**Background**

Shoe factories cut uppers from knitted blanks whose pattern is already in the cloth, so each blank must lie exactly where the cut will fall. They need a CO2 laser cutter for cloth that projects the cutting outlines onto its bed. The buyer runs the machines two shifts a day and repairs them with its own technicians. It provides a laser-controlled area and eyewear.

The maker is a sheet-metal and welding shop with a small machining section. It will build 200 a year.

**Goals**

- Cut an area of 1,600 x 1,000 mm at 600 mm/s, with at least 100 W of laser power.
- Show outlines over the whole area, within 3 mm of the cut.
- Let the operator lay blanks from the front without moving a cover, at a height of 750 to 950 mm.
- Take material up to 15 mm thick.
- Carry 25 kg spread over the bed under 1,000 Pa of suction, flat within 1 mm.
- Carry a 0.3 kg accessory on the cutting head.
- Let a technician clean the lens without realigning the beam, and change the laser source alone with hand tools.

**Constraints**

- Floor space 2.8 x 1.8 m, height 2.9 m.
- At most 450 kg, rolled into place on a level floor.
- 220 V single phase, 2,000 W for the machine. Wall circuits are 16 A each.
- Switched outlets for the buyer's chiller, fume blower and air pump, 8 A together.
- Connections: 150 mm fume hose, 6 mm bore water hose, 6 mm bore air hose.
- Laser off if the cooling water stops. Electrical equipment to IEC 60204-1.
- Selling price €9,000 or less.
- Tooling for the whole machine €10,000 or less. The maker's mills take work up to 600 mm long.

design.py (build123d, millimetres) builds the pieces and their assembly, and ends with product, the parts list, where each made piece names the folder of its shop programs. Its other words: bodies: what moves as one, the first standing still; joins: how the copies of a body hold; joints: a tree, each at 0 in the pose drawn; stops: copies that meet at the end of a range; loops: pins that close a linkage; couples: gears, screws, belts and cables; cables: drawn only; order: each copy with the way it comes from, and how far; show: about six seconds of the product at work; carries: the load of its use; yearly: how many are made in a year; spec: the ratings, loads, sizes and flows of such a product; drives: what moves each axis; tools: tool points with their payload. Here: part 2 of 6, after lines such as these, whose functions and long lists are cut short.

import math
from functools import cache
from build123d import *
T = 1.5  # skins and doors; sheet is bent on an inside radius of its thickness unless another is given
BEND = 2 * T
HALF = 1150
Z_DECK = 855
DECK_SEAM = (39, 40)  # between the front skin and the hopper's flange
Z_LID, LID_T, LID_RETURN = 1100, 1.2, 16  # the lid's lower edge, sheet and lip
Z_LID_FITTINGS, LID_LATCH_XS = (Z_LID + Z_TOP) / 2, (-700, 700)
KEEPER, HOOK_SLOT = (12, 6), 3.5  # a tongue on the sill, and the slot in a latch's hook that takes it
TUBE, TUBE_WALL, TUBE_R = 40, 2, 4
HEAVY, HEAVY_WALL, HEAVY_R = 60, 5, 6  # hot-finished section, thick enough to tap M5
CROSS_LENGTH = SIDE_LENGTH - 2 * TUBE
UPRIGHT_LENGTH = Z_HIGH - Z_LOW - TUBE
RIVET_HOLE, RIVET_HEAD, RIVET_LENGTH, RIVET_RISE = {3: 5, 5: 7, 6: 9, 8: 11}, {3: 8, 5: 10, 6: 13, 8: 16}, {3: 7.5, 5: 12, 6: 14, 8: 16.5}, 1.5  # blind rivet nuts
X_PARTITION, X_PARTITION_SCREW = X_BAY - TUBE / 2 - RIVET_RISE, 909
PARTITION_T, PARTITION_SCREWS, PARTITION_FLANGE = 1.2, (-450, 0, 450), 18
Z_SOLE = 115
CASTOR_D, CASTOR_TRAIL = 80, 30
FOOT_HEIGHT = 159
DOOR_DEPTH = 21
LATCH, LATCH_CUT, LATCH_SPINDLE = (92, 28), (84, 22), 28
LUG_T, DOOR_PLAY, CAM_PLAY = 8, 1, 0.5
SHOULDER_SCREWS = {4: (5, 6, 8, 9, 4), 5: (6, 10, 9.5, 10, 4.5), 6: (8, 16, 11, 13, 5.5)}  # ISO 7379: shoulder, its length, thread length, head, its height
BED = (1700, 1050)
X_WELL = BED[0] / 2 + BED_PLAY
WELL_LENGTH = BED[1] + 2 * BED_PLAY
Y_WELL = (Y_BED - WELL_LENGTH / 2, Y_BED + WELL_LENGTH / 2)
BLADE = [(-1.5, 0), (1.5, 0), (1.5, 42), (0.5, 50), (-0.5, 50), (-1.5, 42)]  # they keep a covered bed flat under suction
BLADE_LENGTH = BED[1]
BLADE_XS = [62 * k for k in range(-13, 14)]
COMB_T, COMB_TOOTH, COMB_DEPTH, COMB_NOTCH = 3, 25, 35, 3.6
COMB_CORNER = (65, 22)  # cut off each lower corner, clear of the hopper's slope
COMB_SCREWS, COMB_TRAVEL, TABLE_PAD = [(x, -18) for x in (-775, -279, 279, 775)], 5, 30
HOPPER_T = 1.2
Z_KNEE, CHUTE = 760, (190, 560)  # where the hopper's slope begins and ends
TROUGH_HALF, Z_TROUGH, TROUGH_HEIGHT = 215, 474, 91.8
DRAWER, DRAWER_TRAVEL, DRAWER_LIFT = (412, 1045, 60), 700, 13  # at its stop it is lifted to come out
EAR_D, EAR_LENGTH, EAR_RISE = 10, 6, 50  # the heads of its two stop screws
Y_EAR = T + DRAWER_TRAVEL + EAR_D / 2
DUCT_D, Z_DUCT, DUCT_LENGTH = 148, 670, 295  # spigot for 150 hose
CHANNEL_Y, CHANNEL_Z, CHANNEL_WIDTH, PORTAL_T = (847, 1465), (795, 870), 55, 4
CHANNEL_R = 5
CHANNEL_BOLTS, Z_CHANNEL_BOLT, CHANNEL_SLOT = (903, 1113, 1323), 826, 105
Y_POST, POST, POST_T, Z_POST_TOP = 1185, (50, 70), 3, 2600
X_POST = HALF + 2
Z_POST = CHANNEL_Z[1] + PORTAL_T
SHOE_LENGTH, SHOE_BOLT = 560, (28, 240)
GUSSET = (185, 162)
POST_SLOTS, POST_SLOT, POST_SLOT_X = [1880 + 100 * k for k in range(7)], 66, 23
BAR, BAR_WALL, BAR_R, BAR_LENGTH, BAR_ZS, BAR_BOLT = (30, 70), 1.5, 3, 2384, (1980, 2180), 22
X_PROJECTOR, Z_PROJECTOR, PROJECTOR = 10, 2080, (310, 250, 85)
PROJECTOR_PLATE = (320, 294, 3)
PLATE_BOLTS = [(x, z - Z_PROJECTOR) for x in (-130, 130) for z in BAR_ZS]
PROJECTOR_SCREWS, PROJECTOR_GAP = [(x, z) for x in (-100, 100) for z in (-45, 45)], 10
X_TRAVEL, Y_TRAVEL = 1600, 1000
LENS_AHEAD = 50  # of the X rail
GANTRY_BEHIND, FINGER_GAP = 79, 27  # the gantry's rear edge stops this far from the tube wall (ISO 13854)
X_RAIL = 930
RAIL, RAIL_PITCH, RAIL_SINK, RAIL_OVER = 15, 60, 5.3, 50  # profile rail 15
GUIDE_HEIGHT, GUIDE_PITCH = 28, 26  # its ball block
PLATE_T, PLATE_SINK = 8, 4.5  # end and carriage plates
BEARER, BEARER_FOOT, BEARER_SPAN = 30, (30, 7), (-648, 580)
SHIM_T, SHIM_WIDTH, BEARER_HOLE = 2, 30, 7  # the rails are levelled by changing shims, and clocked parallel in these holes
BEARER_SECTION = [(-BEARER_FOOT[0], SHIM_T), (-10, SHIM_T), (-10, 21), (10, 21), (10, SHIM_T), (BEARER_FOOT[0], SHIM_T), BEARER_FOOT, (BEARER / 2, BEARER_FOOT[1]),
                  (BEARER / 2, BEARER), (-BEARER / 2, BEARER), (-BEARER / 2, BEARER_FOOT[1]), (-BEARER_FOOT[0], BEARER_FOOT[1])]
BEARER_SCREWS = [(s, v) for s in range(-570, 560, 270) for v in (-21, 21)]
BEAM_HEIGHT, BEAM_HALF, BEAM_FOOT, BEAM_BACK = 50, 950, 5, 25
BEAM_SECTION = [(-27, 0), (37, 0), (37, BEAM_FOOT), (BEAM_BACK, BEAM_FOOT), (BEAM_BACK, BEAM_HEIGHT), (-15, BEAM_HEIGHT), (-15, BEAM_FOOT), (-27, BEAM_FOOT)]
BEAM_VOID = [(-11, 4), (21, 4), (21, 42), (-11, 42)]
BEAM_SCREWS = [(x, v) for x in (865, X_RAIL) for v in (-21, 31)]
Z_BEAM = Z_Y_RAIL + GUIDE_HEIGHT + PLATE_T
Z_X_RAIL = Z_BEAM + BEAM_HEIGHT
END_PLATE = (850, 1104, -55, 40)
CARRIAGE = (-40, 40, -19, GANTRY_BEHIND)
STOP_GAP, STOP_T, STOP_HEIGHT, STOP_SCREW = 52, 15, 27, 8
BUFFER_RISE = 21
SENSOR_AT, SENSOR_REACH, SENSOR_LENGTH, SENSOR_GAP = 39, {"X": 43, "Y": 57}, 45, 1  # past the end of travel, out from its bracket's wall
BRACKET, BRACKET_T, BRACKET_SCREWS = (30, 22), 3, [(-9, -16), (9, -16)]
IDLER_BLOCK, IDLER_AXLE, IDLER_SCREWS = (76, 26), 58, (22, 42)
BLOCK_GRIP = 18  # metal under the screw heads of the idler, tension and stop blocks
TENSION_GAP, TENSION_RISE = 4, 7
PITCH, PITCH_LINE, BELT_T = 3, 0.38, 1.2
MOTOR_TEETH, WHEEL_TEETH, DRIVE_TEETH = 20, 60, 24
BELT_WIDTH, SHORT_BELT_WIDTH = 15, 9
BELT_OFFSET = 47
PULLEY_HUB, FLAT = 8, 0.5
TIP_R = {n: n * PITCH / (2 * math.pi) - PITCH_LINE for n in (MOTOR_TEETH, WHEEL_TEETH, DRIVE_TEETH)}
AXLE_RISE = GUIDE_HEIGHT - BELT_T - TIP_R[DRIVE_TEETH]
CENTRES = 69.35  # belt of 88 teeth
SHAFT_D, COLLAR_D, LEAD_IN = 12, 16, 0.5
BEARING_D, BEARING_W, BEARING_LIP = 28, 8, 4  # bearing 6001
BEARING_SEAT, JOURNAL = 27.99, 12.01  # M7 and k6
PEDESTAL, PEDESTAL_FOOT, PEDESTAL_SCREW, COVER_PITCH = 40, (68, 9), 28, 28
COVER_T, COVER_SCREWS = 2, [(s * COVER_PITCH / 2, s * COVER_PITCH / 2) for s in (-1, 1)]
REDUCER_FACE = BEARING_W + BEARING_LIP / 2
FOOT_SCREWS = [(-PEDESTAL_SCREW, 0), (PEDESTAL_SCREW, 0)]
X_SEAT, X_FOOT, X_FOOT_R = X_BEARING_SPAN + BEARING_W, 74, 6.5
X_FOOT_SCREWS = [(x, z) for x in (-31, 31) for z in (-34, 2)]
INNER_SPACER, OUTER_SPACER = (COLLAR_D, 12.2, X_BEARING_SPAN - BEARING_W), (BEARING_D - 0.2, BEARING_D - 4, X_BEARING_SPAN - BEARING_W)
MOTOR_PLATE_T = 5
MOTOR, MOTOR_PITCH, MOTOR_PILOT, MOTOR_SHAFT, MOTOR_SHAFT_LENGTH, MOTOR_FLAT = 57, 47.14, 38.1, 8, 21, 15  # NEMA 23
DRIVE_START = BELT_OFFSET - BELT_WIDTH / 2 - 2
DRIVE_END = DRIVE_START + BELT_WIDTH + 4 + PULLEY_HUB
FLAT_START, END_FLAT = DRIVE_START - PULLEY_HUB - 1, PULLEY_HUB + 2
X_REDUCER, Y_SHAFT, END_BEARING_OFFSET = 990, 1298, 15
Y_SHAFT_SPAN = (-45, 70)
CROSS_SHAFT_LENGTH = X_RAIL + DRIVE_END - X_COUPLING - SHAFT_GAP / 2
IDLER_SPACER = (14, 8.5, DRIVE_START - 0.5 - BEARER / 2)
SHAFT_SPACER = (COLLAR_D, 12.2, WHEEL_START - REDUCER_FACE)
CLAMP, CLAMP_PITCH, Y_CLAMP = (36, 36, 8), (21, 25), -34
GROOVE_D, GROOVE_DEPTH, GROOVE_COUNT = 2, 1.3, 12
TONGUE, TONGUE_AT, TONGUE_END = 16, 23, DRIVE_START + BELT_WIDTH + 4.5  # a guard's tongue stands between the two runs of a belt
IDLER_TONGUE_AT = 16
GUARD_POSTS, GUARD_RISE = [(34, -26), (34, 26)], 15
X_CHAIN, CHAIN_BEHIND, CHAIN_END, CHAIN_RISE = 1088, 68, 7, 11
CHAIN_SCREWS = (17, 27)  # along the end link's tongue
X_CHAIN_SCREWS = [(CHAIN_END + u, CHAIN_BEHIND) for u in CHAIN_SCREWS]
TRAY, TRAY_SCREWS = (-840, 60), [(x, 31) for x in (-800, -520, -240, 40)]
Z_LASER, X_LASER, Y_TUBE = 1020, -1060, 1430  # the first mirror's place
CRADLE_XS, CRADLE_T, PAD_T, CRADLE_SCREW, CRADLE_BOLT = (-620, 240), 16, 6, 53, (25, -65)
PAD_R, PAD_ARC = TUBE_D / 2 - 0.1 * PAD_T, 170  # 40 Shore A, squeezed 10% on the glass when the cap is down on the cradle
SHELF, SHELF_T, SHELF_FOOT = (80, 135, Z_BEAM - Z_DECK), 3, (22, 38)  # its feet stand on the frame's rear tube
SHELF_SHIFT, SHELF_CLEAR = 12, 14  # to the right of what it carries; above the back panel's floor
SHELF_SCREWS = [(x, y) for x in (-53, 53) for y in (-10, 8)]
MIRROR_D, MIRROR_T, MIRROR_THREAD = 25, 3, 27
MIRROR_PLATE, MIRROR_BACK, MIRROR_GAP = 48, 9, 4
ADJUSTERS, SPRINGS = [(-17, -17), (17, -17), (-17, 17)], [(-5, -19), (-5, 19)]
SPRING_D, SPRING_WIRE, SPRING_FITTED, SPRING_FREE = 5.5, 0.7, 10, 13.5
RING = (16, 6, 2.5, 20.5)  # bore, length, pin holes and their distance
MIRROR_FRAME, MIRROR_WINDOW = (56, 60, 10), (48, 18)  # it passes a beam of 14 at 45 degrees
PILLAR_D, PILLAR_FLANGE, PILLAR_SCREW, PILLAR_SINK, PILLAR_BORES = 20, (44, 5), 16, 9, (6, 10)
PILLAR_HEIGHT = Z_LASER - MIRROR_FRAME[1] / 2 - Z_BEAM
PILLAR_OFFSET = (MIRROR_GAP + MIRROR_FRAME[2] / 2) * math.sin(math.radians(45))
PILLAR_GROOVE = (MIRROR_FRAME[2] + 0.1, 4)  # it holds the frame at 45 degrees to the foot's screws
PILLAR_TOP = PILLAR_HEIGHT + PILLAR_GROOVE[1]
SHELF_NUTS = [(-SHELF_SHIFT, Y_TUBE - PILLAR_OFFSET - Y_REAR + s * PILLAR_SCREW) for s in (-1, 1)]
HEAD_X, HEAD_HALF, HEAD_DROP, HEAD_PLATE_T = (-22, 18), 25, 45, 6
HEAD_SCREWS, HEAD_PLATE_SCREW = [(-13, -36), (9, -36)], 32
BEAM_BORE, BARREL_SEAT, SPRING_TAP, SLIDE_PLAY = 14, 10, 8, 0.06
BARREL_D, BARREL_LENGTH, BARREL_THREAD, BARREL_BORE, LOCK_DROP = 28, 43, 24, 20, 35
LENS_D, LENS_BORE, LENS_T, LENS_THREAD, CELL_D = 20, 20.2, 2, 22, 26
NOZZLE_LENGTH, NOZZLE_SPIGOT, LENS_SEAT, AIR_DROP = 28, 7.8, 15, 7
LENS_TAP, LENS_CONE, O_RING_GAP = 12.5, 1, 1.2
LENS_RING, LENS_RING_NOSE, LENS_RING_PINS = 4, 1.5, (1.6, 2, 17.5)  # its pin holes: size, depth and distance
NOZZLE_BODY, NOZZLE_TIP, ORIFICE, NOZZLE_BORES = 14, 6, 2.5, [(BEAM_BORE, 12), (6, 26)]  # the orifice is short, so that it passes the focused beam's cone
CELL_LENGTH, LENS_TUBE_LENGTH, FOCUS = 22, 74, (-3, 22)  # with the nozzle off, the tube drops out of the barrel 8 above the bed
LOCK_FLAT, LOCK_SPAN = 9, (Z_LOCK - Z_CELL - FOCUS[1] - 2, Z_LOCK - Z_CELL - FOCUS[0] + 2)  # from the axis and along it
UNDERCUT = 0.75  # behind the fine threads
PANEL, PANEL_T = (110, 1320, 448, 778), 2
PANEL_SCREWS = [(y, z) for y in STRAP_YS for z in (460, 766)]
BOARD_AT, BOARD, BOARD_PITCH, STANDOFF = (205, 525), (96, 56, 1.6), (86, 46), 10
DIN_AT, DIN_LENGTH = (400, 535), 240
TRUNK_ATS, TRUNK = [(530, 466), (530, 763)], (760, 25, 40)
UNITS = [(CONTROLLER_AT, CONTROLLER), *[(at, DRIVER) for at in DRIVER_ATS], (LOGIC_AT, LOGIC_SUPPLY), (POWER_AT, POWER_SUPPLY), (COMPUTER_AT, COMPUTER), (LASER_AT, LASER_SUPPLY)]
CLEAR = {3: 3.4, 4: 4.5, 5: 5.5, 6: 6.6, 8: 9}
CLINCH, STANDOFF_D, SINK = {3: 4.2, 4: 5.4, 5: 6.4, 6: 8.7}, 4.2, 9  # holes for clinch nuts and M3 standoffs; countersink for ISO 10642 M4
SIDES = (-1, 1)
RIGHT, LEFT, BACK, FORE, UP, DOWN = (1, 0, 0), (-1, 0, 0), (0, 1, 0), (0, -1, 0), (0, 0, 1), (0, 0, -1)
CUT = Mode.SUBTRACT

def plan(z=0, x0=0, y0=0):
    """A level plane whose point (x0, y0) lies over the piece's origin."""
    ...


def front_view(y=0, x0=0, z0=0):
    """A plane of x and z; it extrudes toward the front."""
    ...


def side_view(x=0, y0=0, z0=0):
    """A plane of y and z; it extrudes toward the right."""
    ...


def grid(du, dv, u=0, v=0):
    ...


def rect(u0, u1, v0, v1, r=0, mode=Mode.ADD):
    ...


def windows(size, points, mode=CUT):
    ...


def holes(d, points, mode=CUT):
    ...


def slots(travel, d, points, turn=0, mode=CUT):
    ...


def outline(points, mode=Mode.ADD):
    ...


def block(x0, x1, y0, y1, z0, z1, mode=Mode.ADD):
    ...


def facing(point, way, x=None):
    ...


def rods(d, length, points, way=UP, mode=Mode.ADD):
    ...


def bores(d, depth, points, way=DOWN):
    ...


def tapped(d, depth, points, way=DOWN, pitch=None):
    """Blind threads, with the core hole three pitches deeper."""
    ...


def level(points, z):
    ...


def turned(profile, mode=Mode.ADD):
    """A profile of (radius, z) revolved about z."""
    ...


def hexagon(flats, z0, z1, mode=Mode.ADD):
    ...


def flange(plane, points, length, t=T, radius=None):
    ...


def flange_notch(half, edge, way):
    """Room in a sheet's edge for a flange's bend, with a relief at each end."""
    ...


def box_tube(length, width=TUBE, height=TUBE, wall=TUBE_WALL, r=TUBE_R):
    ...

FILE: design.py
def hopper_end(rear):
    half = [(TROUGH_HALF + 20, Z_TROUGH - 8), (TROUGH_HALF + 20, CHUTE[1]), (X_RAIL - HEAVY / 2, Z_KNEE), (X_RAIL - HEAVY / 2, Z_DECK - T)]
    with BuildPart() as end:
        with BuildSketch(front_view(z0=Z_DECK)):
            outline(half + [(-x, z) for x, z in half[::-1]])
            if rear:
                holes(DUCT_D + 0.2, [(0, Z_DUCT)])
            else:
                pan, lifted = DRAWER[0] / 2 + 1, Z_TROUGH + T + DRAWER_LIFT
                rect(-pan, pan, Z_TROUGH + 1, lifted + DRAWER[2], mode=CUT)
                rect(-pan - EAR_LENGTH, pan + EAR_LENGTH, lifted + EAR_RISE - EAR_D / 2 - 1, lifted + DRAWER[2] + 2, mode=CUT)  # it passes the stop screws
                flange_notch(X_WELL, Z_DECK, -1)
        extrude(amount=T)
        if not rear:
            flange(side_view(-X_WELL), [(0, -2 * BEND), (0, 0), (DECK_SEAM[1] - Y_WELL[0], 0)], 2 * X_WELL)
    return end.part


def make_hopper_front():
    return hopper_end(False)


def make_hopper_rear():
    return hopper_end(True)


def make_trough():
    with BuildPart() as trough:
        flange(front_view(WELL_LENGTH / 2), [(-TROUGH_HALF, TROUGH_HEIGHT), (-TROUGH_HALF, 0), (TROUGH_HALF, 0), (TROUGH_HALF, TROUGH_HEIGHT)], WELL_LENGTH)
    return trough.part


def make_drawer():
    half, length, height = DRAWER[0] / 2, *DRAWER[1:]
    bend = 2 * HOPPER_T
    with BuildPart() as pan:
        flange(front_view(length - bend - 0.5), [(-half, height), (-half, 0), (half, 0), (half, height)], length - bend - 0.5, HOPPER_T)
        flange(side_view(bend + 0.5 - half), [(length - 3 * bend, 0), (length, 0), (length, height)], 2 * (half - bend - 0.5), HOPPER_T)
        bores(CLEAR[6], 2 * half, [(half, Y_EAR, EAR_RISE)], LEFT)
    return pan.part


def make_drawer_front():
    top = DRAWER[2] + DRAWER_LIFT + 9
    with BuildPart() as front:
        flange(side_view(-TROUGH_HALF - 10), [(0, -3), (0, top), (-24, top)], 2 * TROUGH_HALF + 20)
    return front.part


def make_duct():
    with BuildPart() as duct:
        rods(DUCT_D, DUCT_LENGTH, [(0, 0, 0)])
        bores(DUCT_D - 2 * T, DUCT_LENGTH, [(0, 0, 0)], UP)
    return duct.part


@cache
def make_notched_bar():
    """It carries the slats' ends, and its slots level the table to the rails."""
    half = [(BED[0] / 2 - COMB_CORNER[0], -COMB_DEPTH), (BED[0] / 2, COMB_CORNER[1] - COMB_DEPTH), (BED[0] / 2, COMB_TOOTH)]
    with BuildPart() as bar:
        with BuildSketch(front_view(COMB_T / 2)):
            outline(half + [(-x, z) for x, z in half[::-1]])
            windows((COMB_NOTCH, 2 * COMB_TOOTH), [(x, COMB_TOOTH) for x in BLADE_XS])
            slots(COMB_TRAVEL, CLEAR[6], COMB_SCREWS, 90)
        extrude(amount=COMB_T)
    return bar.part


@cache
def make_table_pad():
    with BuildPart() as pad:
        with BuildSketch():
            RectangleRounded(TABLE_PAD, TABLE_PAD, 3)
            holes(6, [(0, 0)])
        extrude(amount=LUG_T)
    return pad.part


@cache
def make_table_slat():
    with BuildPart() as slat:
        with BuildSketch(side_view()):
            outline(BLADE)
        extrude(amount=BLADE_LENGTH / 2, both=True)
    return slat.part


# Portal

def make_right_channel():
    z0, z1 = CHANNEL_Z
    with BuildPart() as channel:
        flange(front_view(CHANNEL_Y[1] - Y_POST, z0=z1), [(CHANNEL_WIDTH, z1), (0, z1), (0, z0), (CHANNEL_WIDTH, z0)], CHANNEL_Y[1] - CHANNEL_Y[0], PORTAL_T, CHANNEL_R)
        with BuildSketch(side_view(0, Y_POST, z1)):
            slots(CHANNEL_SLOT, CLEAR[8], [(y + CHANNEL_SLOT / 2, Z_CHANNEL_BOLT) for y in CHANNEL_BOLTS], mode=Mode.ADD)
        extrude(amount=PORTAL_T, mode=CUT)
        bores(CLEAR[8], PORTAL_T, level(grid(0, 2 * SHOE_BOLT[1], X_POST - HALF + SHOE_BOLT[0]), 0))
    return channel.part


def make_left_channel():
    return mirror(make_right_channel(), Plane.YZ)


@cache
def make_post_shoe():
    with BuildPart() as shoe:
        with BuildSketch(plan(-PORTAL_T)):
            rect(0, HALF + CHANNEL_WIDTH - X_POST, -SHOE_LENGTH / 2, SHOE_LENGTH / 2, r=2)
            slots(130, CLEAR[8], grid(0, 2 * SHOE_BOLT[1] - 90, SHOE_BOLT[0]), 90)
        extrude(amount=PORTAL_T)
    return shoe.part


@cache
def make_post():
    with BuildPart() as post:
        flange(plan(), [(0, -POST[1] / 2), (POST[0], -POST[1] / 2), (POST[0], POST[1] / 2), (0, POST[1] / 2)], Z_POST_TOP - Z_POST, POST_T)
        with BuildSketch(front_view(z0=Z_POST)):
            slots(POST_SLOT, CLEAR[6], [(POST_SLOT_X, z) for z in POST_SLOTS], 90, Mode.ADD)
        extrude(amount=POST[1], both=True, mode=CUT)
    return post.part


@cache
def make_gusset():
    with BuildPart() as gusset:
        with BuildSketch(side_view()):
            outline([(0, 0), (GUSSET[0], 0), (GUSSET[0], 4), (4, GUSSET[1]), (0, GUSSET[1])])
        extrude(amount=PORTAL_T / 2, both=True)
    return gusset.part


@cache
def make_crossbar():
    with BuildPart() as bar:
        box_tube(BAR_LENGTH, *BAR, BAR_WALL, BAR_R)
        spots = grid(2 * (X_POST + POST_SLOT_X), 2 * BAR_BOLT) + [(X_PROJECTOR + x, 0) for x, _ in PLATE_BOLTS[::2]]
        bores(RIVET_HOLE[6], 2 * BAR_WALL, [(x, -BAR[0] / 2, z) for x, z in spots], BACK)
    return bar.part


def make_projector_plate():
    with BuildPart() as plate:
        with BuildSketch():
            RectangleRounded(*PROJECTOR_PLATE[:2], 6)
            holes(CLEAR[6], PLATE_BOLTS)
            holes(CLEAR[4], PROJECTOR_SCREWS)
            RectangleRounded(70, 40, 8, mode=CUT)  # way for the leads
        extrude(amount=PROJECTOR_PLATE[2])
    return plate.part


# Guides

def rail_holes(travel):
    count = (travel // 2 + RAIL_OVER) // RAIL_PITCH
    return [(RAIL_PITCH * k, 0) for k in range(-count, count + 1)]


def block_holes(travel):
    """The screws of the stop block and of the tension block."""
    end = travel / 2 + STOP_GAP
    return grid(0, 2 * STOP_SCREW, end + STOP_T / 2) + grid(0, 2 * STOP_SCREW, -end - IDLER_BLOCK[0] - TENSION_GAP - STOP_T / 2)


def idler_holes(travel):
    return [(-travel / 2 - STOP_GAP - s, 0) for s in IDLER_SCREWS]


def bracket_holes(travel, wall):
    return [(travel / 2 + SENSOR_AT + x, wall, z) for x, z in BRACKET_SCREWS]


def idler_reach(travel):
    return travel / 2 + STOP_GAP + IDLER_AXLE


@cache
def make_bearer():
    with BuildPart() as bearer:
        with BuildSketch(side_view(BEARER_SPAN[0])):
            outline(BEARER_SECTION)
        extrude(amount=BEARER_SPAN[1] - BEARER_SPAN[0])
        bores(4, 10, level(rail_holes(Y_TRAVEL) + block_holes(Y_TRAVEL), BEARER))
        bores(5, 10, level(idler_holes(Y_TRAVEL), BEARER))
        bores(BEARER_HOLE, BEARER_FOOT[1], level(BEARER_SCREWS, BEARER_FOOT[1]))
        bores(4, 6, [(x, y, z + BEARER) for x, y, z in bracket_holes(Y_TRAVEL, -BEARER / 2)], BACK)
    return bearer.part


@cache
def make_bearer_shim():
    """It slides in round the slackened screws"""
    with BuildPart() as shim:
        with BuildSketch():
            RectangleRounded(SHIM_WIDTH, 2 * BEARER_FOOT[0], 2)
            slots(SHIM_WIDTH, BEARER_HOLE, [(SHIM_WIDTH / 2, v) for _, v in BEARER_SCREWS[:2]])
        extrude(amount=SHIM_T)
    return shim.part


def make_gantry_beam():
    with BuildPart() as beam:
        with BuildSketch(side_view()):
            outline(BEAM_SECTION)
            outline(BEAM_VOID, CUT)
        extrude(amount=BEAM_HALF, both=True)
        bores(4, 10, level(rail_holes(X_TRAVEL) + block_holes(X_TRAVEL), BEAM_HEIGHT))
        bores(5, 10, level(idler_holes(X_TRAVEL), BEAM_HEIGHT))
        bores(CLEAR[5], BEAM_FOOT, [(s * x, v, BEAM_FOOT) for x, v in BEAM_SCREWS for s in SIDES])
        bores(4, BEAM_FOOT, level(TRAY_SCREWS, BEAM_FOOT))
        bores(4, 6, [(x, y, z + BEAM_HEIGHT) for x, y, z in bracket_holes(X_TRAVEL, BEAM_BACK)], FORE)
    return beam.part


@cache
def make_idler_block():
    length, height = IDLER_BLOCK
    spots = [(-s, 0) for s in IDLER_SCREWS]
    with BuildPart() as slider:
        block(-length, 0, -BEARER / 2, BEARER / 2, 0, height)
        with BuildSketch():
            slots(6, CLEAR[5], spots, mode=Mode.ADD)
        extrude(amount=height, mode=CUT)
        with BuildSketch(plan(BLOCK_GRIP)):
            slots(6, 10, spots, mode=Mode.ADD)
        extrude(amount=height, mode=CUT)
        bores(8, BEARER, [(-IDLER_AXLE, BEARER / 2, AXLE_RISE)], FORE)
        tapped(4, 8, [(0, 0, BUFFER_RISE)], LEFT)
        tapped(5, 15, [(-length, 0, TENSION_RISE)], RIGHT)
    return slider.part


@cache
def make_tension_block():
    with BuildPart() as anchor:
        block(-STOP_T / 2, STOP_T / 2, -BEARER / 2, BEARER / 2, 0, BLOCK_GRIP)
        bores(CLEAR[4], BLOCK_GRIP, level(grid(0, 2 * STOP_SCREW), BLOCK_GRIP))
        bores(CLEAR[5], STOP_T, [(STOP_T / 2, 0, TENSION_RISE)], LEFT)
    return anchor.part


@cache
def make_stop_block():
    with BuildPart() as stop:
        with BuildSketch(side_view()) as shape:
            rect(-BEARER / 2, BEARER / 2, 0, STOP_HEIGHT)
            fillet(shape.vertices().group_by(Axis.Y)[-1], 2)
            holes(4, [(0, BUFFER_RISE)])
        extrude(amount=STOP_T)
        bores(CLEAR[4], STOP_HEIGHT, level(grid(0, 2 * STOP_SCREW, STOP_T / 2), STOP_HEIGHT))
    return stop.part


def sensor_bracket(reach):
    """The moving plate passes over the sensor and cannot strike it; the slot sets the home point"""
    with BuildPart() as bracket:
        flange(side_view(-BRACKET[0] / 2), [(reach + 10, 0), (0, 0), (0, -BRACKET[1])], BRACKET[0], BRACKET_T)
        with BuildSketch():
            slots(6, 8.4, [(0, reach)], mode=Mode.ADD)
        extrude(amount=-BRACKET_T, mode=CUT)
        bores(CLEAR[4], BRACKET_T, [(x, 0, z) for x, z in BRACKET_SCREWS], BACK)
    return bracket.part


def make_sensor_bracket():
    return sensor_bracket(SENSOR_REACH["Y"])


def make_x_sensor_bracket():
    return sensor_bracket(SENSOR_REACH["X"])


def sunk_screws(points):
    bores(CLEAR[4], PLATE_T, level(points, PLATE_T))
    bores(8, PLATE_SINK, level(points, PLATE_T))


def end_plate(side):
    """The origin lies on the ball block's middle."""
    x0, x1, y0, y1 = END_PLATE
    out = lambda points: [(side * (x - X_RAIL), y) for x, y in points]
    with BuildPart() as plate:
        with BuildSketch() as shape:
            if side > 0:
                outline(out([(x0, y0), (x1, y0), (x1, y1), (x0, y1)]))
            else:  # wider under the mirror pillar
                outline(out([(x0, y0), (x1 - 110, y0), (x1 - 95, y0 - 15), (x1, y0 - 15), (x1, y1), (x0, y1)]))
            fillet(shape.vertices(), 8)
        extrude(amount=PLATE_T)
        sunk_screws(grid(GUIDE_PITCH, GUIDE_PITCH) + grid(*CLAMP_PITCH[::-1], side * BELT_OFFSET, Y_CLAMP))
        carried = [(X_REDUCER + x, y) for x, y in X_FOOT_SCREWS] if side > 0 else grid(2 * PILLAR_SCREW, 0, -X_LASER - PILLAR_OFFSET, PILLAR_OFFSET - LENS_AHEAD)
        bores(5, PLATE_T, level(out(BEAM_SCREWS + carried), PLATE_T))
        bores(3, PLATE_T, level(out([(X_CHAIN, CHAIN_END + u) for u in CHAIN_SCREWS]), PLATE_T))
    return plate.part


def make_right_end_plate():
    return end_plate(1)


def make_left_end_plate():
    return end_plate(-1)


def make_carriage_plate():
    with BuildPart() as plate:
        with BuildSketch():
            rect(*CARRIAGE, r=3)
        extrude(amount=PLATE_T)
        sunk_screws(grid(GUIDE_PITCH, GUIDE_PITCH) + grid(*CLAMP_PITCH, 0, BELT_OFFSET))
        bores(3, PLATE_T, level(X_CHAIN_SCREWS, PLATE_T))
        tapped(4, 12, [(s * HEAD_PLATE_SCREW, CARRIAGE[2], PLATE_T / 2) for s in SIDES], BACK)
    return plate.part


@cache
def make_belt_clamp():
    """Six teeth of each end of the belt lie in its grooves"""
    with BuildPart() as clamp:
        with BuildSketch():
            RectangleRounded(*CLAMP[:2], 2)
            holes(4, grid(*CLAMP_PITCH))
        extrude(amount=-CLAMP[2])
        with BuildSketch(front_view()):
            with GridLocations(PITCH, 0, GROOVE_COUNT, 1):
                SlotOverall(2 * GROOVE_DEPTH, GROOVE_D, rotation=90)
        extrude(amount=CLAMP[1] / 2, both=True, mode=CUT)
    return clamp.part


def make_chain_tray():
    with BuildPart() as tray:
        flange(side_view(TRAY[0]), [(25.5, 0), (GANTRY_BEHIND - T, 0), (GANTRY_BEHIND - T, -14)], TRAY[1] - TRAY[0])
        bores(CLEAR[4], T, level(TRAY_SCREWS, T))
        bores(CLINCH[3], T, level(X_CHAIN_SCREWS, T))
    return tray.part


# Reducers and shafts: z along the shaft

def pedestal(height, seat, face=REDUCER_FACE, foot=PEDESTAL_FOOT[0], screws=FOOT_SCREWS, r=3.5):
    """The bearings' seat runs from the face down to a lip."""
    with BuildPart() as housing:
        with BuildSketch(plan(face)) as shape:
            rect(-PEDESTAL / 2, PEDESTAL / 2, -height, PEDESTAL / 2)
            rect(-foot / 2, foot / 2, -height, PEDESTAL_FOOT[1] - height)
            fillet([v for v in shape.vertices() if abs(abs(v.X) - PEDESTAL / 2) < 0.01 and v.Y > 1 - height], r)
        extrude(amount=-seat - BEARING_LIP)
        bores(BEARING_SEAT, seat, [(0, 0, face)])
        bores(BEARING_D - 4, seat + BEARING_LIP, [(0, 0, face)])
        chamfer(housing.edges().filter_by(GeomType.CIRCLE).group_by(Axis.Z)[-1].sort_by(SortBy.RADIUS)[-1], LEAD_IN)
        bores(CLEAR[5], PEDESTAL_FOOT[1], [(x, -height, z) for x, z in screws], BACK)
        if seat > BEARING_W:
            tapped(4, 9, level(grid(COVER_PITCH, COVER_PITCH), face))
        else:
            bores(4, 2 * face, level(COVER_SCREWS, face))
    return housing.part


def make_x_reducer_housing():
    return pedestal(BEAM_HEIGHT + AXLE_RISE, X_SEAT, foot=X_FOOT, screws=X_FOOT_SCREWS, r=X_FOOT_R)


def make_y_reducer_housing():
    return pedestal(BEARER + AXLE_RISE, 2 * BEARING_W)


@cache
def make_end_bearing_housing():
    return pedestal(BEARER + AXLE_RISE, BEARING_W, (BEARING_W + BEARING_LIP) / 2)


def tongue(height):
    flange(front_view(TONGUE / 2), [(-TONGUE_AT - COVER_T, height), (-TONGUE_AT - COVER_T, 0), (1 - PEDESTAL / 2, 0)], TONGUE, COVER_T)


@cache
def make_idler_guard():
    reach = IDLER_TONGUE_AT + COVER_T
    with BuildPart() as guard:
        flange(front_view(TONGUE / 2), [(reach, DRIVE_START - TONGUE_END), (reach, COVER_T), (-10, COVER_T)], TONGUE, COVER_T)
        bores(8.4, COVER_T, [(0, 0, COVER_T)])
    return guard.part


@cache
def make_reducer_guard():
    """It shuts the short belt's loop; only the smooth hub and the motor shaft's end come through."""
    with BuildPart() as guard:
        with BuildSketch():
            rect(-PEDESTAL / 2, CENTRES + 20, -32, 32, r=5)
            holes(29, [(0, 0)])
            slots(4, MOTOR_SHAFT + 3, [(CENTRES, 0)])
            holes(CLEAR[3], GUARD_POSTS)
        extrude(amount=COVER_T)
        tongue(TONGUE_END - REDUCER_FACE - MOTOR_PLATE_T - GUARD_RISE)
    return guard.part


@cache
def make_bearing_cover():
    with BuildPart() as cover:
        with BuildSketch():
            RectangleRounded(PEDESTAL, PEDESTAL, 3.5)
            Circle(BEARING_D / 2 - 2, mode=CUT)
            holes(CLEAR[4], COVER_SCREWS)
        extrude(amount=COVER_T)
        tongue(TONGUE_END - END_BEARING_OFFSET - (BEARING_LIP + BEARING_W) / 2)
    return cover.part


@cache
def make_motor_plate():
    """It keeps the bearings in, and the motor slides in its slots to tighten the belt."""
    with BuildPart() as plate:
        with BuildSketch():
            rect(-PEDESTAL / 2 - 2, CENTRES + 32, -31, 31, r=5)
            holes(BEARING_D - 4, [(0, 0)])
            slots(4, MOTOR_PILOT + 0.2, [(CENTRES, 0)])
            slots(4, CLEAR[4], grid(MOTOR_PITCH, MOTOR_PITCH, CENTRES))
            holes(3, GUARD_POSTS)
        extrude(amount=MOTOR_PLATE_T)
        with Locations(*level(grid(COVER_PITCH, COVER_PITCH), MOTOR_PLATE_T)):
            CounterSinkHole(CLEAR[4] / 2, SINK / 2, counter_sink_angle=90)
    return plate.part


def collar_and_journal(seat):
    start = REDUCER_FACE - seat
    return [(COLLAR_D / 2, start - BEARING_LIP), (COLLAR_D / 2, start), (JOURNAL / 2, start), (JOURNAL / 2, REDUCER_FACE), (SHAFT_D / 2, REDUCER_FACE + 1)]


def make_x_shaft():
    r = SHAFT_D / 2
    with BuildPart() as shaft:
        turned([(0, REDUCER_FACE - X_SEAT - BEARING_LIP), *collar_and_journal(X_SEAT), (r, DRIVE_END - LEAD_IN), (r - LEAD_IN, DRIVE_END), (0, DRIVE_END)])
        block(r - FLAT, r, -r, r, FLAT_START, DRIVE_END, CUT)
    return shaft.part


def make_y_shaft():
    r, (a, b) = SHAFT_D / 2, Y_SHAFT_SPAN
    with BuildPart() as shaft:
        turned([(0, a), (r - LEAD_IN, a), (r, a + LEAD_IN), (r, -REDUCER_FACE), *collar_and_journal(2 * BEARING_W), (r, b - LEAD_IN), (r - LEAD_IN, b), (0, b)])
        block(r - FLAT, r, -r, r, FLAT_START, DRIVE_START + 1, CUT)
    return shaft.part


@cache
def make_cross_shaft():
    r = SHAFT_D / 2
    with BuildPart() as shaft:
        rods(SHAFT_D, CROSS_SHAFT_LENGTH, [(0, 0, 0)])
        chamfer(shaft.edges().filter_by(GeomType.CIRCLE), LEAD_IN)
        block(r - FLAT, r, -r, r, CROSS_SHAFT_LENGTH - END_FLAT, CROSS_SHAFT_LENGTH, CUT)
    return shaft.part


@cache
def sleeve(outside, bore, length):
    with BuildPart() as ring:
        turned([(bore / 2, 0), (outside / 2, 0), (outside / 2, length), (bore / 2, length)])
    return ring.part


@cache
def make_shaft_spacer():
    return sleeve(*SHAFT_SPACER)


def make_inner_spacer():
    return sleeve(*INNER_SPACER)


def make_outer_spacer():
    return sleeve(*OUTER_SPACER)


@cache
def make_idler_spacer():
    return sleeve(*IDLER_SPACER)


# Mirror mounts: the mirror's face lies on z = 0 and looks down z

@cache
def make_mirror_plate():
    with BuildPart() as plate:
        with BuildSketch(plan(-1)):
            RectangleRounded(MIRROR_PLATE, MIRROR_PLATE, 5)
            holes(MIRROR_D - 3, [(0, 0)])
            holes(4, ADJUSTERS)
            holes(CLEAR[3], SPRINGS)
        extrude(amount=MIRROR_BACK + 1)
        bores(MIRROR_D + 0.2, MIRROR_BACK, [(0, 0, MIRROR_BACK)])  # seat for a 25 mm mirror
        bores(MIRROR_THREAD - 1, MIRROR_BACK - 1, [(0, 0, MIRROR_BACK)])
        bores(MIRROR_THREAD, MIRROR_BACK - 2.5, [(0, 0, MIRROR_BACK)])  # M27 x 1
    return plate.part


@cache
def make_mirror_ring():
    with BuildPart() as ring:
        bore, length, pin, apart = RING
        add(sleeve(MIRROR_THREAD, bore, length))
        bores(pin, length, level(grid(apart, 0), length))  # for a pin spanner
    return ring.part


@cache
def make_mirror_spring():
    return sleeve(SPRING_D, SPRING_D - 2 * SPRING_WIRE, SPRING_FITTED)


@cache
def make_mirror_frame():
    width, height, thickness = MIRROR_FRAME
    with BuildPart() as frame:
        with BuildSketch():
            RectangleRounded(width, height, 5)
            SlotOverall(*MIRROR_WINDOW, mode=CUT)
            holes(3, SPRINGS)
        extrude(amount=-thickness)
        tapped(5, 12, [(0, -height / 2, -thickness / 2)], BACK)
    return frame.part


@cache
def make_mirror_pillar():
    foot, rise = PILLAR_FLANGE[0] / 2, PILLAR_FLANGE[1]
    with BuildPart() as pillar:
        turned([(0, 0), (foot, 0), (foot, rise), (PILLAR_D / 2, rise), (PILLAR_D / 2, PILLAR_TOP - LEAD_IN), (PILLAR_D / 2 - LEAD_IN, PILLAR_TOP), (0, PILLAR_TOP)])
        block(-PILLAR_GROOVE[0] / 2, PILLAR_GROOVE[0] / 2, -foot, foot, PILLAR_HEIGHT, PILLAR_TOP, CUT)
        bores(PILLAR_BORES[0], PILLAR_HEIGHT, [(0, 0, 0)], UP)
        bores(PILLAR_BORES[1], PILLAR_SINK, [(0, 0, 0)], UP)
        with Locations((0, 0, rise)), PolarLocations(PILLAR_SCREW, 2, -45):
            Hole(CLEAR[5] / 2, rise)
    return pillar.part


@cache
def make_shelf():
    """The origin lies over the rear tube; behind it the shelf hangs clear of the back panel."""
    half, length, height = SHELF[0] / 2, *SHELF[1:]
    toe, heel, sole = half + SHELF_FOOT[0], SHELF_FOOT[1] / 2, SHELF_T - height
    with BuildPart() as shelf:
        flange(front_view(length - heel), [(toe, sole), (half, sole), (half, 0), (-half, 0), (-half, sole), (-toe, sole)], length, SHELF_T)
        block(-toe, toe, heel, length, -height, SHELF_CLEAR - height, CUT)
        bores(CLINCH[5], SHELF_T, level(SHELF_NUTS, 0))
        bores(CLEAR[6], SHELF_T, level(SHELF_SCREWS, sole))
    return shelf.part


@cache
def make_cradle_bracket():
    """Its slots set the tube across and in height."""
    with BuildPart() as bracket:
        flange(front_view(38), [(-12, 0), (22, 0), (22, 52)], 76, SHELF_T)
        with BuildSketch():
            slots(10, CLEAR[5], grid(0, 2 * PILLAR_SCREW, 0, -PILLAR_OFFSET), 90, Mode.ADD)
        extrude(amount=SHELF_T, mode=CUT)
        with BuildSketch(side_view(22)):
            slots(10, CLEAR[5], grid(2 * CRADLE_BOLT[0], 0, 0, Z_LASER + CRADLE_BOLT[1] - Z_BEAM), 90, Mode.ADD)
        extrude(amount=-SHELF_T, mode=CUT)
    return bracket.part


@cache
def make_cradle():
    half = [(36, -78), (36, -55), (CRADLE_SCREW + 7, -25), (CRADLE_SCREW + 7, 0)]
    with BuildPart() as cradle:
        with BuildSketch(side_view()) as shape:
            outline(half + [(-y, z) for y, z in half[::-1]])
            fillet(shape.vertices().group_by(Axis.Y)[1], 8)
            Circle(PAD_R + PAD_T, mode=CUT)
            holes(5, grid(2 * CRADLE_BOLT[0], 0, 0, CRADLE_BOLT[1]))
        extrude(amount=CRADLE_T / 2, both=True)
        tapped(5, 13, level(grid(0, 2 * CRADLE_SCREW), 0))
    return cradle.part

@cache
def make_cradle_cap():
    """It seats on the cradle, so its screws cannot load the glass."""
    half = [(CRADLE_SCREW + 7, 0), (CRADLE_SCREW + 7, 30), (45, 30), (21, 54)]
    with BuildPart() as cap:
        with BuildSketch(side_view()) as shape:
            outline(half + [(-y, z) for y, z in half[::-1]])
            fillet(shape.vertices().group_by(Axis.Y)[1].sort_by(Axis.X)[1:3], 8)
            Circle(PAD_R + PAD_T, mode=CUT)
        extrude(amount=CRADLE_T / 2, both=True)
        bores(CLEAR[5], 30, level(grid(0, 2 * CRADLE_SCREW), 0), UP)
    return cap.part


@cache
def make_cradle_pad():
    with BuildPart() as pad:
        with BuildSketch():
            rect(-CRADLE_T / 2, CRADLE_T / 2, PAD_R, PAD_R + PAD_T)
        revolve(axis=Axis.X, revolution_arc=PAD_ARC)
    return pad.part


# Cutting head

def make_head_plate():
    """The origin lies level with the mirror."""
    top = Z_X_RAIL + GUIDE_HEIGHT + PLATE_T - Z_LASER
    with BuildPart() as plate:
        with BuildSketch(front_view()):
            rect(*CARRIAGE[:2], -HEAD_DROP, top + 4, r=3)
            holes(CLEAR[4], grid(2 * HEAD_PLATE_SCREW, 0, 0, top - PLATE_T / 2))
        extrude(amount=HEAD_PLATE_T)
        with Locations(*[facing((x, 0, z), BACK) for x, z in HEAD_SCREWS]):
            CounterSinkHole(CLEAR[4] / 2, SINK / 2, counter_sink_angle=90)
    return plate.part


HEAD_MIRROR = facing((0, 0, 0), (1, 0, 1), (1, 0, -1))


def make_head_block():
    """The beam comes in along x and leaves down z; the mirror stands off its slope."""
    (x0, x1), offset = HEAD_X, MIRROR_GAP / math.sin(math.radians(45))
    with BuildPart() as head:
        with BuildSketch(front_view()):
            outline([(x0, -HEAD_DROP), (x1, -HEAD_DROP), (x1, -x1 - offset), (x0 + 2, -x0 - 2 - offset), (x0, -x0 - 2 - offset)])
        extrude(amount=HEAD_HALF, both=True)
        bores(BEAM_BORE, 30, [(x0, 0, 0)], RIGHT)
        bores(BEAM_BORE, HEAD_DROP + 8, [(0, 0, -HEAD_DROP)], UP)
        tapped(BARREL_THREAD, BARREL_SEAT, [(0, 0, -HEAD_DROP)], UP, 1)
        tapped(4, 7, [(x, HEAD_HALF, z) for x, z in HEAD_SCREWS], FORE)
        tapped(3, SPRING_TAP, [(HEAD_MIRROR * Pos(x, y, -MIRROR_GAP)).position for x, y in SPRINGS], (-1, 0, -1))
    return head.part


def make_barrel():
    r, thread, bore = BARREL_D / 2, BARREL_THREAD / 2, BARREL_BORE / 2
    with BuildPart() as barrel:
        turned([(bore, -BARREL_LENGTH), (r, -BARREL_LENGTH), (r, 0), (thread - UNDERCUT, 0), (thread - UNDERCUT, 2), (thread, 2), (thread, BARREL_SEAT - 1.7), (thread - 0.7, BARREL_SEAT - 1), (bore, BARREL_SEAT - 1)])
        bores(4, r - bore + 1, [(0, -r, -LOCK_DROP)], BACK)
    return barrel.part


def make_lens_tube():
    r, cell, core = (BARREL_BORE - SLIDE_PLAY) / 2, CELL_D / 2, (LENS_THREAD - 1) / 2
    with BuildPart() as tube:
        turned([(0, 0), (cell, 0), (cell, CELL_LENGTH), (r, CELL_LENGTH), (r, LENS_TUBE_LENGTH - LEAD_IN), (r - LEAD_IN, LENS_TUBE_LENGTH), (0, LENS_TUBE_LENGTH)])
        bores(BEAM_BORE, LENS_TUBE_LENGTH, [(0, 0, 0)], UP)
        bores(LENS_BORE, LENS_SEAT + LENS_T, [(0, 0, 0)], UP)  # seat for a 20 mm lens
        turned([(0, 0), (core, 0), (core, LENS_SEAT - LENS_CONE), (LENS_BORE / 2, LENS_SEAT), (0, LENS_SEAT)], CUT)  # the cone leads the lens in
        bores(LENS_THREAD, LENS_TAP, [(0, 0, 0)], UP)  # M22 x 1
        block(-r, r, -r, -LOCK_FLAT, *LOCK_SPAN, CUT)  # the thumb screw's flat, whose ends stop the tube
    return tube.part


def make_lens_ring():
    """Through the O-ring it keeps the lens in its tube, with or without the nozzle"""
    bore, thread, top = BEAM_BORE / 2, LENS_THREAD / 2, LENS_RING + LENS_RING_NOSE
    pin, depth, apart = LENS_RING_PINS
    with BuildPart() as ring:
        turned([(bore, 0), (thread, 0), (thread, LENS_RING), (LENS_D / 2, LENS_RING), (LENS_D / 2, top), (bore, top)])
        bores(pin, depth, level(grid(apart, 0), 0), UP)  # for a pin spanner
    return ring.part


def make_nozzle():
    r, thread = CELL_D / 2, LENS_THREAD / 2
    with BuildPart() as nozzle:
        turned([(ORIFICE / 2, -NOZZLE_LENGTH), (NOZZLE_TIP / 2, -NOZZLE_LENGTH), (r, -NOZZLE_BODY), (r, 0), (thread - UNDERCUT, 0), (thread - UNDERCUT, 2), (thread, 2),
                (thread, NOZZLE_SPIGOT - 1.2), (thread - 1.2, NOZZLE_SPIGOT), (ORIFICE / 2, NOZZLE_SPIGOT)])
        for d, depth in NOZZLE_BORES:
            turned([(0, NOZZLE_SPIGOT), (d / 2, NOZZLE_SPIGOT), (d / 2, -depth), (0, -depth - d / 2 / math.tan(math.radians(59)))], CUT)
        block(r - 1, r, -r, r, -AIR_DROP - 5, -AIR_DROP + 5, CUT)  # seat for the air elbow
        bores(5, r - 5, [(r, 0, -AIR_DROP)], LEFT)
    return nozzle.part


# Electrical plate and the interlock board

def ear_holes(size, u=0, v=0):
    return grid(size[0] - 40 if size[0] > 150 else 0, size[1] + 12, u, v)


UNIT_SCREWS = [p for at, size in UNITS for p in ear_holes(size, *at)]
TRUNK_SCREWS = [p for at in TRUNK_ATS for p in grid(TRUNK[0] - 120, 0, *at)]
DIN_SCREWS = grid(DIN_LENGTH - 20, 0, *DIN_AT)


def make_electrical_plate():
    with BuildPart() as plate:
        with BuildSketch(plan(-PANEL_T, PANEL[0], PANEL[2])):
            rect(*PANEL, r=4)
            holes(CLEAR[5], PANEL_SCREWS)
            holes(CLINCH[4], UNIT_SCREWS + TRUNK_SCREWS + DIN_SCREWS)
            holes(STANDOFF_D, grid(*BOARD_PITCH, *BOARD_AT))
        extrude(amount=PANEL_T)
    return plate.part


def make_partition():
    """It shuts the electrical bay off from the open underside."""
    with BuildPart() as wall:
        flange(front_view(CROSS_LENGTH / 2 - 1), [(0, -TUBE / 2), (0, UPRIGHT_LENGTH + TUBE / 2), (-PARTITION_FLANGE, UPRIGHT_LENGTH + TUBE / 2)], CROSS_LENGTH - 2, PARTITION_T)
        bores(CLEAR[5], T, [(0, y, 0) for y in PARTITION_SCREWS], LEFT)
        bores(CLEAR[4], T, [(X_PARTITION_SCREW - X_PARTITION, y, UPRIGHT_LENGTH + TUBE / 2) for y in PARTITION_SCREWS])
    return wall.part


def make_interlock_board():
    with BuildPart() as board:
        with BuildSketch():
            Rectangle(*BOARD[:2])
            holes(3.2, grid(*BOARD_PITCH))
        extrude(amount=BOARD[2])
    return board.part


# Standard fasteners

SOCKET = {3: 2.5, 4: 3, 5: 4, 6: 5, 8: 6}


@cache
def cap_screw(d, length):
    head = {3: 5.5, 4: 7, 5: 8.5, 6: 10, 8: 13}[d] / 2
    with BuildPart() as screw:
        turned([(0, -length), (0.39 * d, -length), (d / 2, 0.11 * d - length), (d / 2, 0), (head, 0), (head, 0.9 * d), (0.9 * head, d), (0, d)])
        hexagon(SOCKET[d], 0.45 * d, d, CUT)
    return screw.part


@cache
def button_screw(d, length):
    head, height = {3: 5.7, 4: 7.6, 5: 9.5, 6: 10.5, 8: 14}[d] / 2, 0.55 * d
    with BuildPart() as screw:
        turned([(0, -length), (0.39 * d, -length), (d / 2, 0.11 * d - length), (d / 2, 0), (head, 0), (head, 0.15 * height), (0.9 * head, 0.4 * height), (0.48 * head, height), (0, height)])
        hexagon(0.62 * d, 0.4 * height, height, CUT)
    return screw.part


@cache
def countersunk_screw(d, length):
    with BuildPart() as screw:
        turned([(0, -length), (d / 2, -length), (d / 2, -0.62 * d), (1.12 * d, 0), (0, 0)])
        hexagon(0.62 * d, -0.44 * d, 0, CUT)
    return screw.part


@cache
def set_screw(length):
    with BuildPart() as screw:
        turned([(0, -length), (1.55, -length), (2, 0.5 - length), (2, 0), (0, 0)])
        hexagon(2, -2, 0, CUT)
    return screw.part


@cache
def shoulder_screw(d):
    """The origin lies at the shoulder's end."""
    shoulder, length, threaded, head, height = SHOULDER_SCREWS[d]
    with BuildPart() as screw:
        turned([(0, -threaded), (d / 2, -threaded), (d / 2, 0), (shoulder / 2, 0), (shoulder / 2, length), (head / 2, length), (head / 2, length + height), (0, length + height)])
        hexagon(shoulder / 2, length + height / 2, length + height, CUT)
    return screw.part


@cache
def make_tension_screw():
    with BuildPart() as screw:
        turned([(0, -30), (1.9, -30), (2.5, -29.4), (2.5, 0), (0, 0)])
        hexagon(8, 0, 3.5)
    return screw.part


@cache
def make_nylon_nut():
    with BuildPart() as body:
        hexagon(7, 0, 3.2)
        turned([(0, 3.2), (3.3, 3.2), (2.8, 5), (0, 5)])
        bores(4, 5, [(0, 0, 5)])
    return body.part


@cache
def make_guard_post():
    with BuildPart() as post:
        hexagon(5.5, 0, GUARD_RISE)
        rods(3, 6, [(0, 0, 0)], DOWN)
        bores(3, 7, [(0, 0, GUARD_RISE)])
    return post.part


@cache
def make_weld_stud():
    with BuildPart() as stud:
        turned([(0, 0), (3.75, 0), (3.75, 0.8), (3, 0.8), (3, 9.4), (2.4, 10), (0, 10)])
    return stud.part


@cache
def nut(d, flats=None, height=None):
    usual = {4: (7, 3.2), 5: (8, 4.7), 6: (10, 5.2), 8: (13, 6.8), 16: (24, 8)}
    with BuildPart() as body:
        hexagon(flats or usual[d][0], 0, height or usual[d][1])
        bores(d, 20, [(0, 0, 0)], UP)
    return body.part


@cache
def thumb_screw(length, head):
    with BuildPart() as screw:
        with BuildSketch():
            Circle(head / 2)
            with PolarLocations(head / 2 + 0.2, 12):
                Circle(0.6, mode=CUT)
        extrude(amount=7)
        rods(4, length, [(0, 0, 0)], DOWN)
    return screw.part


@cache
def clinch_nut(d):
    shank, (outside, height) = CLINCH[d] / 2, {3: (6.3, 1.5), 4: (7.9, 2), 5: (8.7, 2), 6: (11, 4)}[d]
    with BuildPart() as body:
        turned([(d / 2, -0.9), (shank, -0.9), (shank, 0), (outside / 2, 0), (outside / 2, height), (d / 2, height)])
    return body.part


@cache
def rivet_nut(d):
    """Drawn before its neck is folded"""
    r, head, length = RIVET_HOLE[d] / 2, RIVET_HEAD[d] / 2, RIVET_LENGTH[d]
    with BuildPart() as body:
        turned([(d / 2, -length), (r - 0.4, -length), (r, 0.4 - length), (r, 0), (head, 0), (head, RIVET_RISE), (0.56 * d, RIVET_RISE), (0.56 * d, d - length), (d / 2, d - length)])
    return body.part


@cache
def make_earth_lug():
    with BuildPart() as lug:
        with BuildSketch():
            Circle(6)
            rect(0, 16, -2, 2)
            Circle(3.2, mode=CUT)
        extrude(amount=0.8)
        rods(5, 12, [(12, 0, 2.7)], RIGHT)
        bores(3, 8, [(24, 0, 2.7)], LEFT)
    return lug.part


# Bought guides and drive parts

def rail_section(play):
    w, waist = RAIL / 2 + play, 5.5 + play
    half = [(w, -play), (w, 6.75), (waist, 8.7), (waist, 10.2), (w, 12), (w, 14.25 + play), (w - 0.75, RAIL + play)]
    outline(half + [(-y, z) for y, z in half[::-1]])


@cache
def profile_rail(travel):
    with BuildPart() as rail:
        with BuildSketch(side_view()):
            rail_section(0)
        extrude(amount=travel / 2 + RAIL_OVER, both=True)
        with Locations(*level(rail_holes(travel), RAIL)):
            CounterBoreHole(CLEAR[4] / 2, 3.75, RAIL_SINK)
    return rail.part


@cache
def make_ball_block():
    with BuildPart() as runner:
        block(-19.7, 19.7, -17, 17, 4.3, GUIDE_HEIGHT)
        block(-30.7, 30.7, -16.5, 16.5, 4.3, GUIDE_HEIGHT - 1.2)  # end caps with wipers
        with BuildSketch(side_view()):
            rail_section(0.05)
        extrude(amount=31, both=True, mode=CUT)
        bores(4, 5, level(grid(GUIDE_PITCH, GUIDE_PITCH), GUIDE_HEIGHT))
    return runner.part


def toothed_rim(teeth, belt):
    with BuildSketch(plan(1)) as section:
        Circle(TIP_R[teeth])
        with PolarLocations(TIP_R[teeth] - 0.3, teeth):
            Circle(0.98, mode=CUT)
    extrude(section.sketch, belt + 2)
    rods(2 * round(TIP_R[teeth] + 2.5), 1, [(0, 0, 0), (0, 0, belt + 3)])


def set_screw_level(belt, hub):
    """In the hub, or sunk under the teeth of a pulley that has none."""
    return belt + 4 + PULLEY_HUB / 2 if hub else belt / 2 + 2


@cache
def pulley(teeth, belt, bore, hub):
    with BuildPart() as wheel:
        toothed_rim(teeth, belt)
        if hub:
            rods(hub, PULLEY_HUB, [(0, 0, belt + 4)])
        bores(bore, belt + 4 + PULLEY_HUB, [(0, 0, 0)], UP)
        bores(4, 2 * TIP_R[teeth], [(0, 0, set_screw_level(belt, hub))], RIGHT)
    return wheel.part


MOTOR_PULLEY = (MOTOR_TEETH, SHORT_BELT_WIDTH, MOTOR_SHAFT, 0)
REDUCER_PULLEY = (WHEEL_TEETH, SHORT_BELT_WIDTH, SHAFT_D, 26)
DRIVE_PULLEY = (DRIVE_TEETH, BELT_WIDTH, SHAFT_D, 22)


@cache
def make_idler_wheel():
    with BuildPart() as wheel:
        toothed_rim(DRIVE_TEETH, BELT_WIDTH)
        bores(14.6, BELT_WIDTH + 4, [(0, 0, 0)], UP)
        bores(16.1, BELT_WIDTH + 0.1, [(0, 0, 1.95)], UP)
    return wheel.part


@cache
def make_idler_hub():
    with BuildPart() as hub:
        rods(12, BELT_WIDTH + 5, [(0, 0, -0.5)])
        rods(16, BELT_WIDTH, [(0, 0, 2)])  # its two bearings
        bores(8.1, BELT_WIDTH + 5, [(0, 0, -0.5)], UP)
    return hub.part


@cache
def timing_belt(first, second, centres, width):
    """Round pulleys at the origin and along x. Teeth in mesh and on the run through the clamp are left off"""
    lean = math.asin((TIP_R[first] - TIP_R[second]) / centres)
    run = centres * math.cos(lean)

    def on_run(side, along, out):
        r = TIP_R[first] + out
        return (r * math.sin(lean) + along * math.cos(lean), side * (r * math.cos(lean) - along * math.sin(lean)))

    def loop(out, toothed):
        runs = []
        for side in SIDES:
            teeth = [(PITCH * k + u, h) for k in range(4, int(run / PITCH) - 2) for u, h in ((-1, 0), (0, -1.15), (1, 0))] if side in toothed else []
            runs.append(Wire.make_polygon([on_run(side, s, h) for s, h in [(0, out), *teeth, (run, out)][::-side]], close=False).edges())
        far = Edge.make_three_point_arc(on_run(-1, run, out), (centres + TIP_R[second] + out, 0), on_run(1, run, out))
        near = Edge.make_three_point_arc(on_run(1, 0, out), (-TIP_R[first] - out, 0), on_run(-1, 0, out))
        return Wire([*runs[0], far, *runs[1], near])

    section = Face(loop(BELT_T, ()), [loop(0, (-1,) if first == second else SIDES)])
    with BuildPart() as belt:
        extrude(section, width, dir=UP, clean=False)
    return belt.part


def stepper_body(length):
    with BuildPart() as motor:
        with BuildSketch():
            RectangleRounded(MOTOR, MOTOR, 4)
            holes(5.1, grid(MOTOR_PITCH, MOTOR_PITCH))
        extrude(amount=-5)
        with BuildSketch(plan(-5)):
            Rectangle(MOTOR - 1, MOTOR - 1)
            with Locations(*grid(MOTOR, MOTOR)):
                RectangleRounded(20, 20, 4, mode=CUT)
        extrude(amount=5 - length)
        rods(MOTOR_PILOT, 1.6, [(0, 0, 0)])
        block(MOTOR / 2 - 1, MOTOR / 2 + 6, -8, 8, 2 - length, 14 - length)  # keyed socket
        bores(MOTOR_SHAFT + 0.1, length - 2, [(0, 0, 1.6)])
        bores(34.4, length - 19.8, [(0, 0, -9.9)])
    return motor.part


def stepper_rotor(length):
    r, end = MOTOR_SHAFT / 2, MOTOR_SHAFT_LENGTH
    with BuildPart() as rotor:
        turned([(0, 4 - length), (r, 4 - length), (r, 10 - length), (17, 10 - length), (17, -10), (r, -10), (r, end - LEAD_IN), (r - LEAD_IN, end), (0, end)])
        block(r - FLAT, r, -r, r, end - MOTOR_FLAT, end, CUT)
    return rotor.part


@cache
def make_coupling():
    with BuildPart() as coupling:
        turned([(SHAFT_D / 2, -20), (15, -20), (15, -6), (12, -6), (12, -4), (15, -4), (15, 4), (12, 4), (12, 6), (15, 6), (15, 20), (SHAFT_D / 2, 20)])
        for s in SIDES:  # a slit and a clamp screw in each hub
            block(0, 15, -0.6, 0.6, s * 7, s * 20, CUT)
            bores(7.5, 12, [(10.5, 5, s * 13.5)], BACK)
            rods(7, 4, [(10.5, 5, s * 13.5)], BACK)
            rods(4, 4, [(10.5, -2, s * 13.5)], BACK)
    return coupling.part


@cache
def make_buffer():
    with BuildPart() as buffer:
        turned([(0, -6), (2, -6), (2, 0), (5, 0), (5, 19), (4, 20), (0, 20)])
    return buffer.part


@cache
def make_home_sensor():
    with BuildPart() as sensor:
        turned([(0, -3), (2.5, -3), (2.5, 0), (4, 0), (4, SENSOR_LENGTH), (0, SENSOR_LENGTH)])
    return sensor.part


@cache
def make_chain_end():
    with BuildPart() as link:
        block(-12, 12, -11, 11, 0, 2 * CHAIN_RISE - 2)
        block(12, CHAIN_SCREWS[1] + 4, -9, 9, 0, 3)
        block(-12, 12, -9, 9, 3, 2 * CHAIN_RISE - 3.5, CUT)
        bores(CLEAR[3], 3, [(u, 0, 3) for u in CHAIN_SCREWS])
    return link.part


# Bought fittings

@cache
def make_castor_stem():
    with BuildPart() as stem:
        turned([(0, 20), (5, 20), (6, 19), (6, -8), (22, -8), (27, -12), (27, -16), (24, -17), (6, -17), (6, -26.05), (11, -26.05), (11, -28), (0, -28)])
        hexagon(22, -8, 0)
    return stem.part


@cache
def make_castor_fork():
    axle = CASTOR_D / 2 - Z_SOLE
    with BuildPart() as fork:
        turned([(6.05, -17), (24, -17), (28, -19), (28, -26), (6.05, -26)])
        for s in SIDES:
            with BuildSketch(front_view(s * 18)):
                outline([(-20, -24), (CASTOR_TRAIL - 10, axle - 6), (CASTOR_TRAIL + 11, axle), (20, -24)])
                holes(23, [(CASTOR_TRAIL, axle)], Mode.ADD)
            extrude(amount=1.5, both=True)
        rods(8, 40, [(CASTOR_TRAIL, -20, axle)], BACK)
        rods(14, 4, [(CASTOR_TRAIL, y, axle) for y in (-23.5, 19.5)], BACK)
    return fork.part


@cache
def make_castor_hub():
    with BuildPart() as hub:
        turned([(4.05, -16.4), (11, -16.4), (11, -8), (27, -8), (29, -14), (31, -14), (31, 14), (29, 14), (27, 8), (11, 8), (11, 16.4), (4.05, 16.4)])
    return hub.part


@cache
def make_castor_tyre():
    with BuildPart() as tyre:
        Cylinder(CASTOR_D / 2, 28)
        fillet(tyre.edges().filter_by(GeomType.CIRCLE), 5)
        Cylinder(31, 28, mode=CUT)
    return tyre.part


@cache
def make_levelling_foot():
    with BuildPart() as foot:
        turned([(0, 0), (45, 0), (45, 6), (40, 11), (22, 17), (13, 24), (8, 24), (8, FOOT_HEIGHT - 1), (7, FOOT_HEIGHT), (0, FOOT_HEIGHT)])
        hexagon(19, 24, 34)
    return foot.part


CAM_DEPTH = DOOR_DEPTH + T + CAM_PLAY


@cache
def make_latch_case(panel=T):
    """z points out of the door."""
    with BuildPart() as case:
        with BuildSketch():
            RectangleRounded(*LATCH, 3)
        extrude(amount=2)
        snap_in(LATCH_CUT, 14, panel)
        rods(16, CAM_DEPTH - 0.1, [(LATCH_SPINDLE, 0, 0)], DOWN)
        block(-41, -23, -9, 9, 2, 4.5)  # release button
        block(-32.8, -31.2, -4, 4, -4, 4.5, CUT)  # keyway
        bores(8.1, 30, [(LATCH_SPINDLE, 0, 2)])
    return case.part


@cache
def make_latch_handle():
    with BuildPart() as handle:
        with BuildSketch(plan(2.05)):
            rect(-48, 12, -9, 9, r=2)
        extrude(amount=2.5)
        rods(8, CAM_DEPTH + 3, [(0, 0, 3)], DOWN)
        block(-2.5, 2.5, -2.5, 2.5, -CAM_DEPTH - 3, 0)
    return handle.part


@cache
def latch_cam(drop):
    with BuildPart() as cam:
        with BuildSketch(plan(-CAM_DEPTH)):
            rect(-8, 8, -8, drop - 2, r=4)
            Rectangle(5, 5, mode=CUT)
        extrude(amount=-2.5)
    return cam.part


@cache
def make_hook_cam():
    reach = Z_LID_FITTINGS - Z_LID + T / 2
    with BuildPart() as cam:
        with BuildSketch(plan(-CAM_DEPTH)):
            rect(-16, 8, -8, reach + 12, r=4)
            Rectangle(5, 5, mode=CUT)
            SlotArc(CenterArc((0, 0), reach, 70, 30), HOOK_SLOT, mode=CUT)
        extrude(amount=-2.5)
    return cam.part


def snap_in(cut, depth, panel=T):
    """The body and the two catches of a unit that snaps into a panel."""
    block(0.2 - cut[0] / 2, cut[0] / 2 - 0.2, 0.2 - cut[1] / 2, cut[1] / 2 - 0.2, -depth, 0)
    for s in SIDES:
        with BuildSketch(side_view()) as catch:
            outline([(s * (cut[1] / 2 - 1), -panel), (s * (cut[1] / 2 + 0.7), -panel), (s * (cut[1] / 2 - 1), -panel - 8)])
        extrude(catch.sketch, cut[0] / 4, both=True)
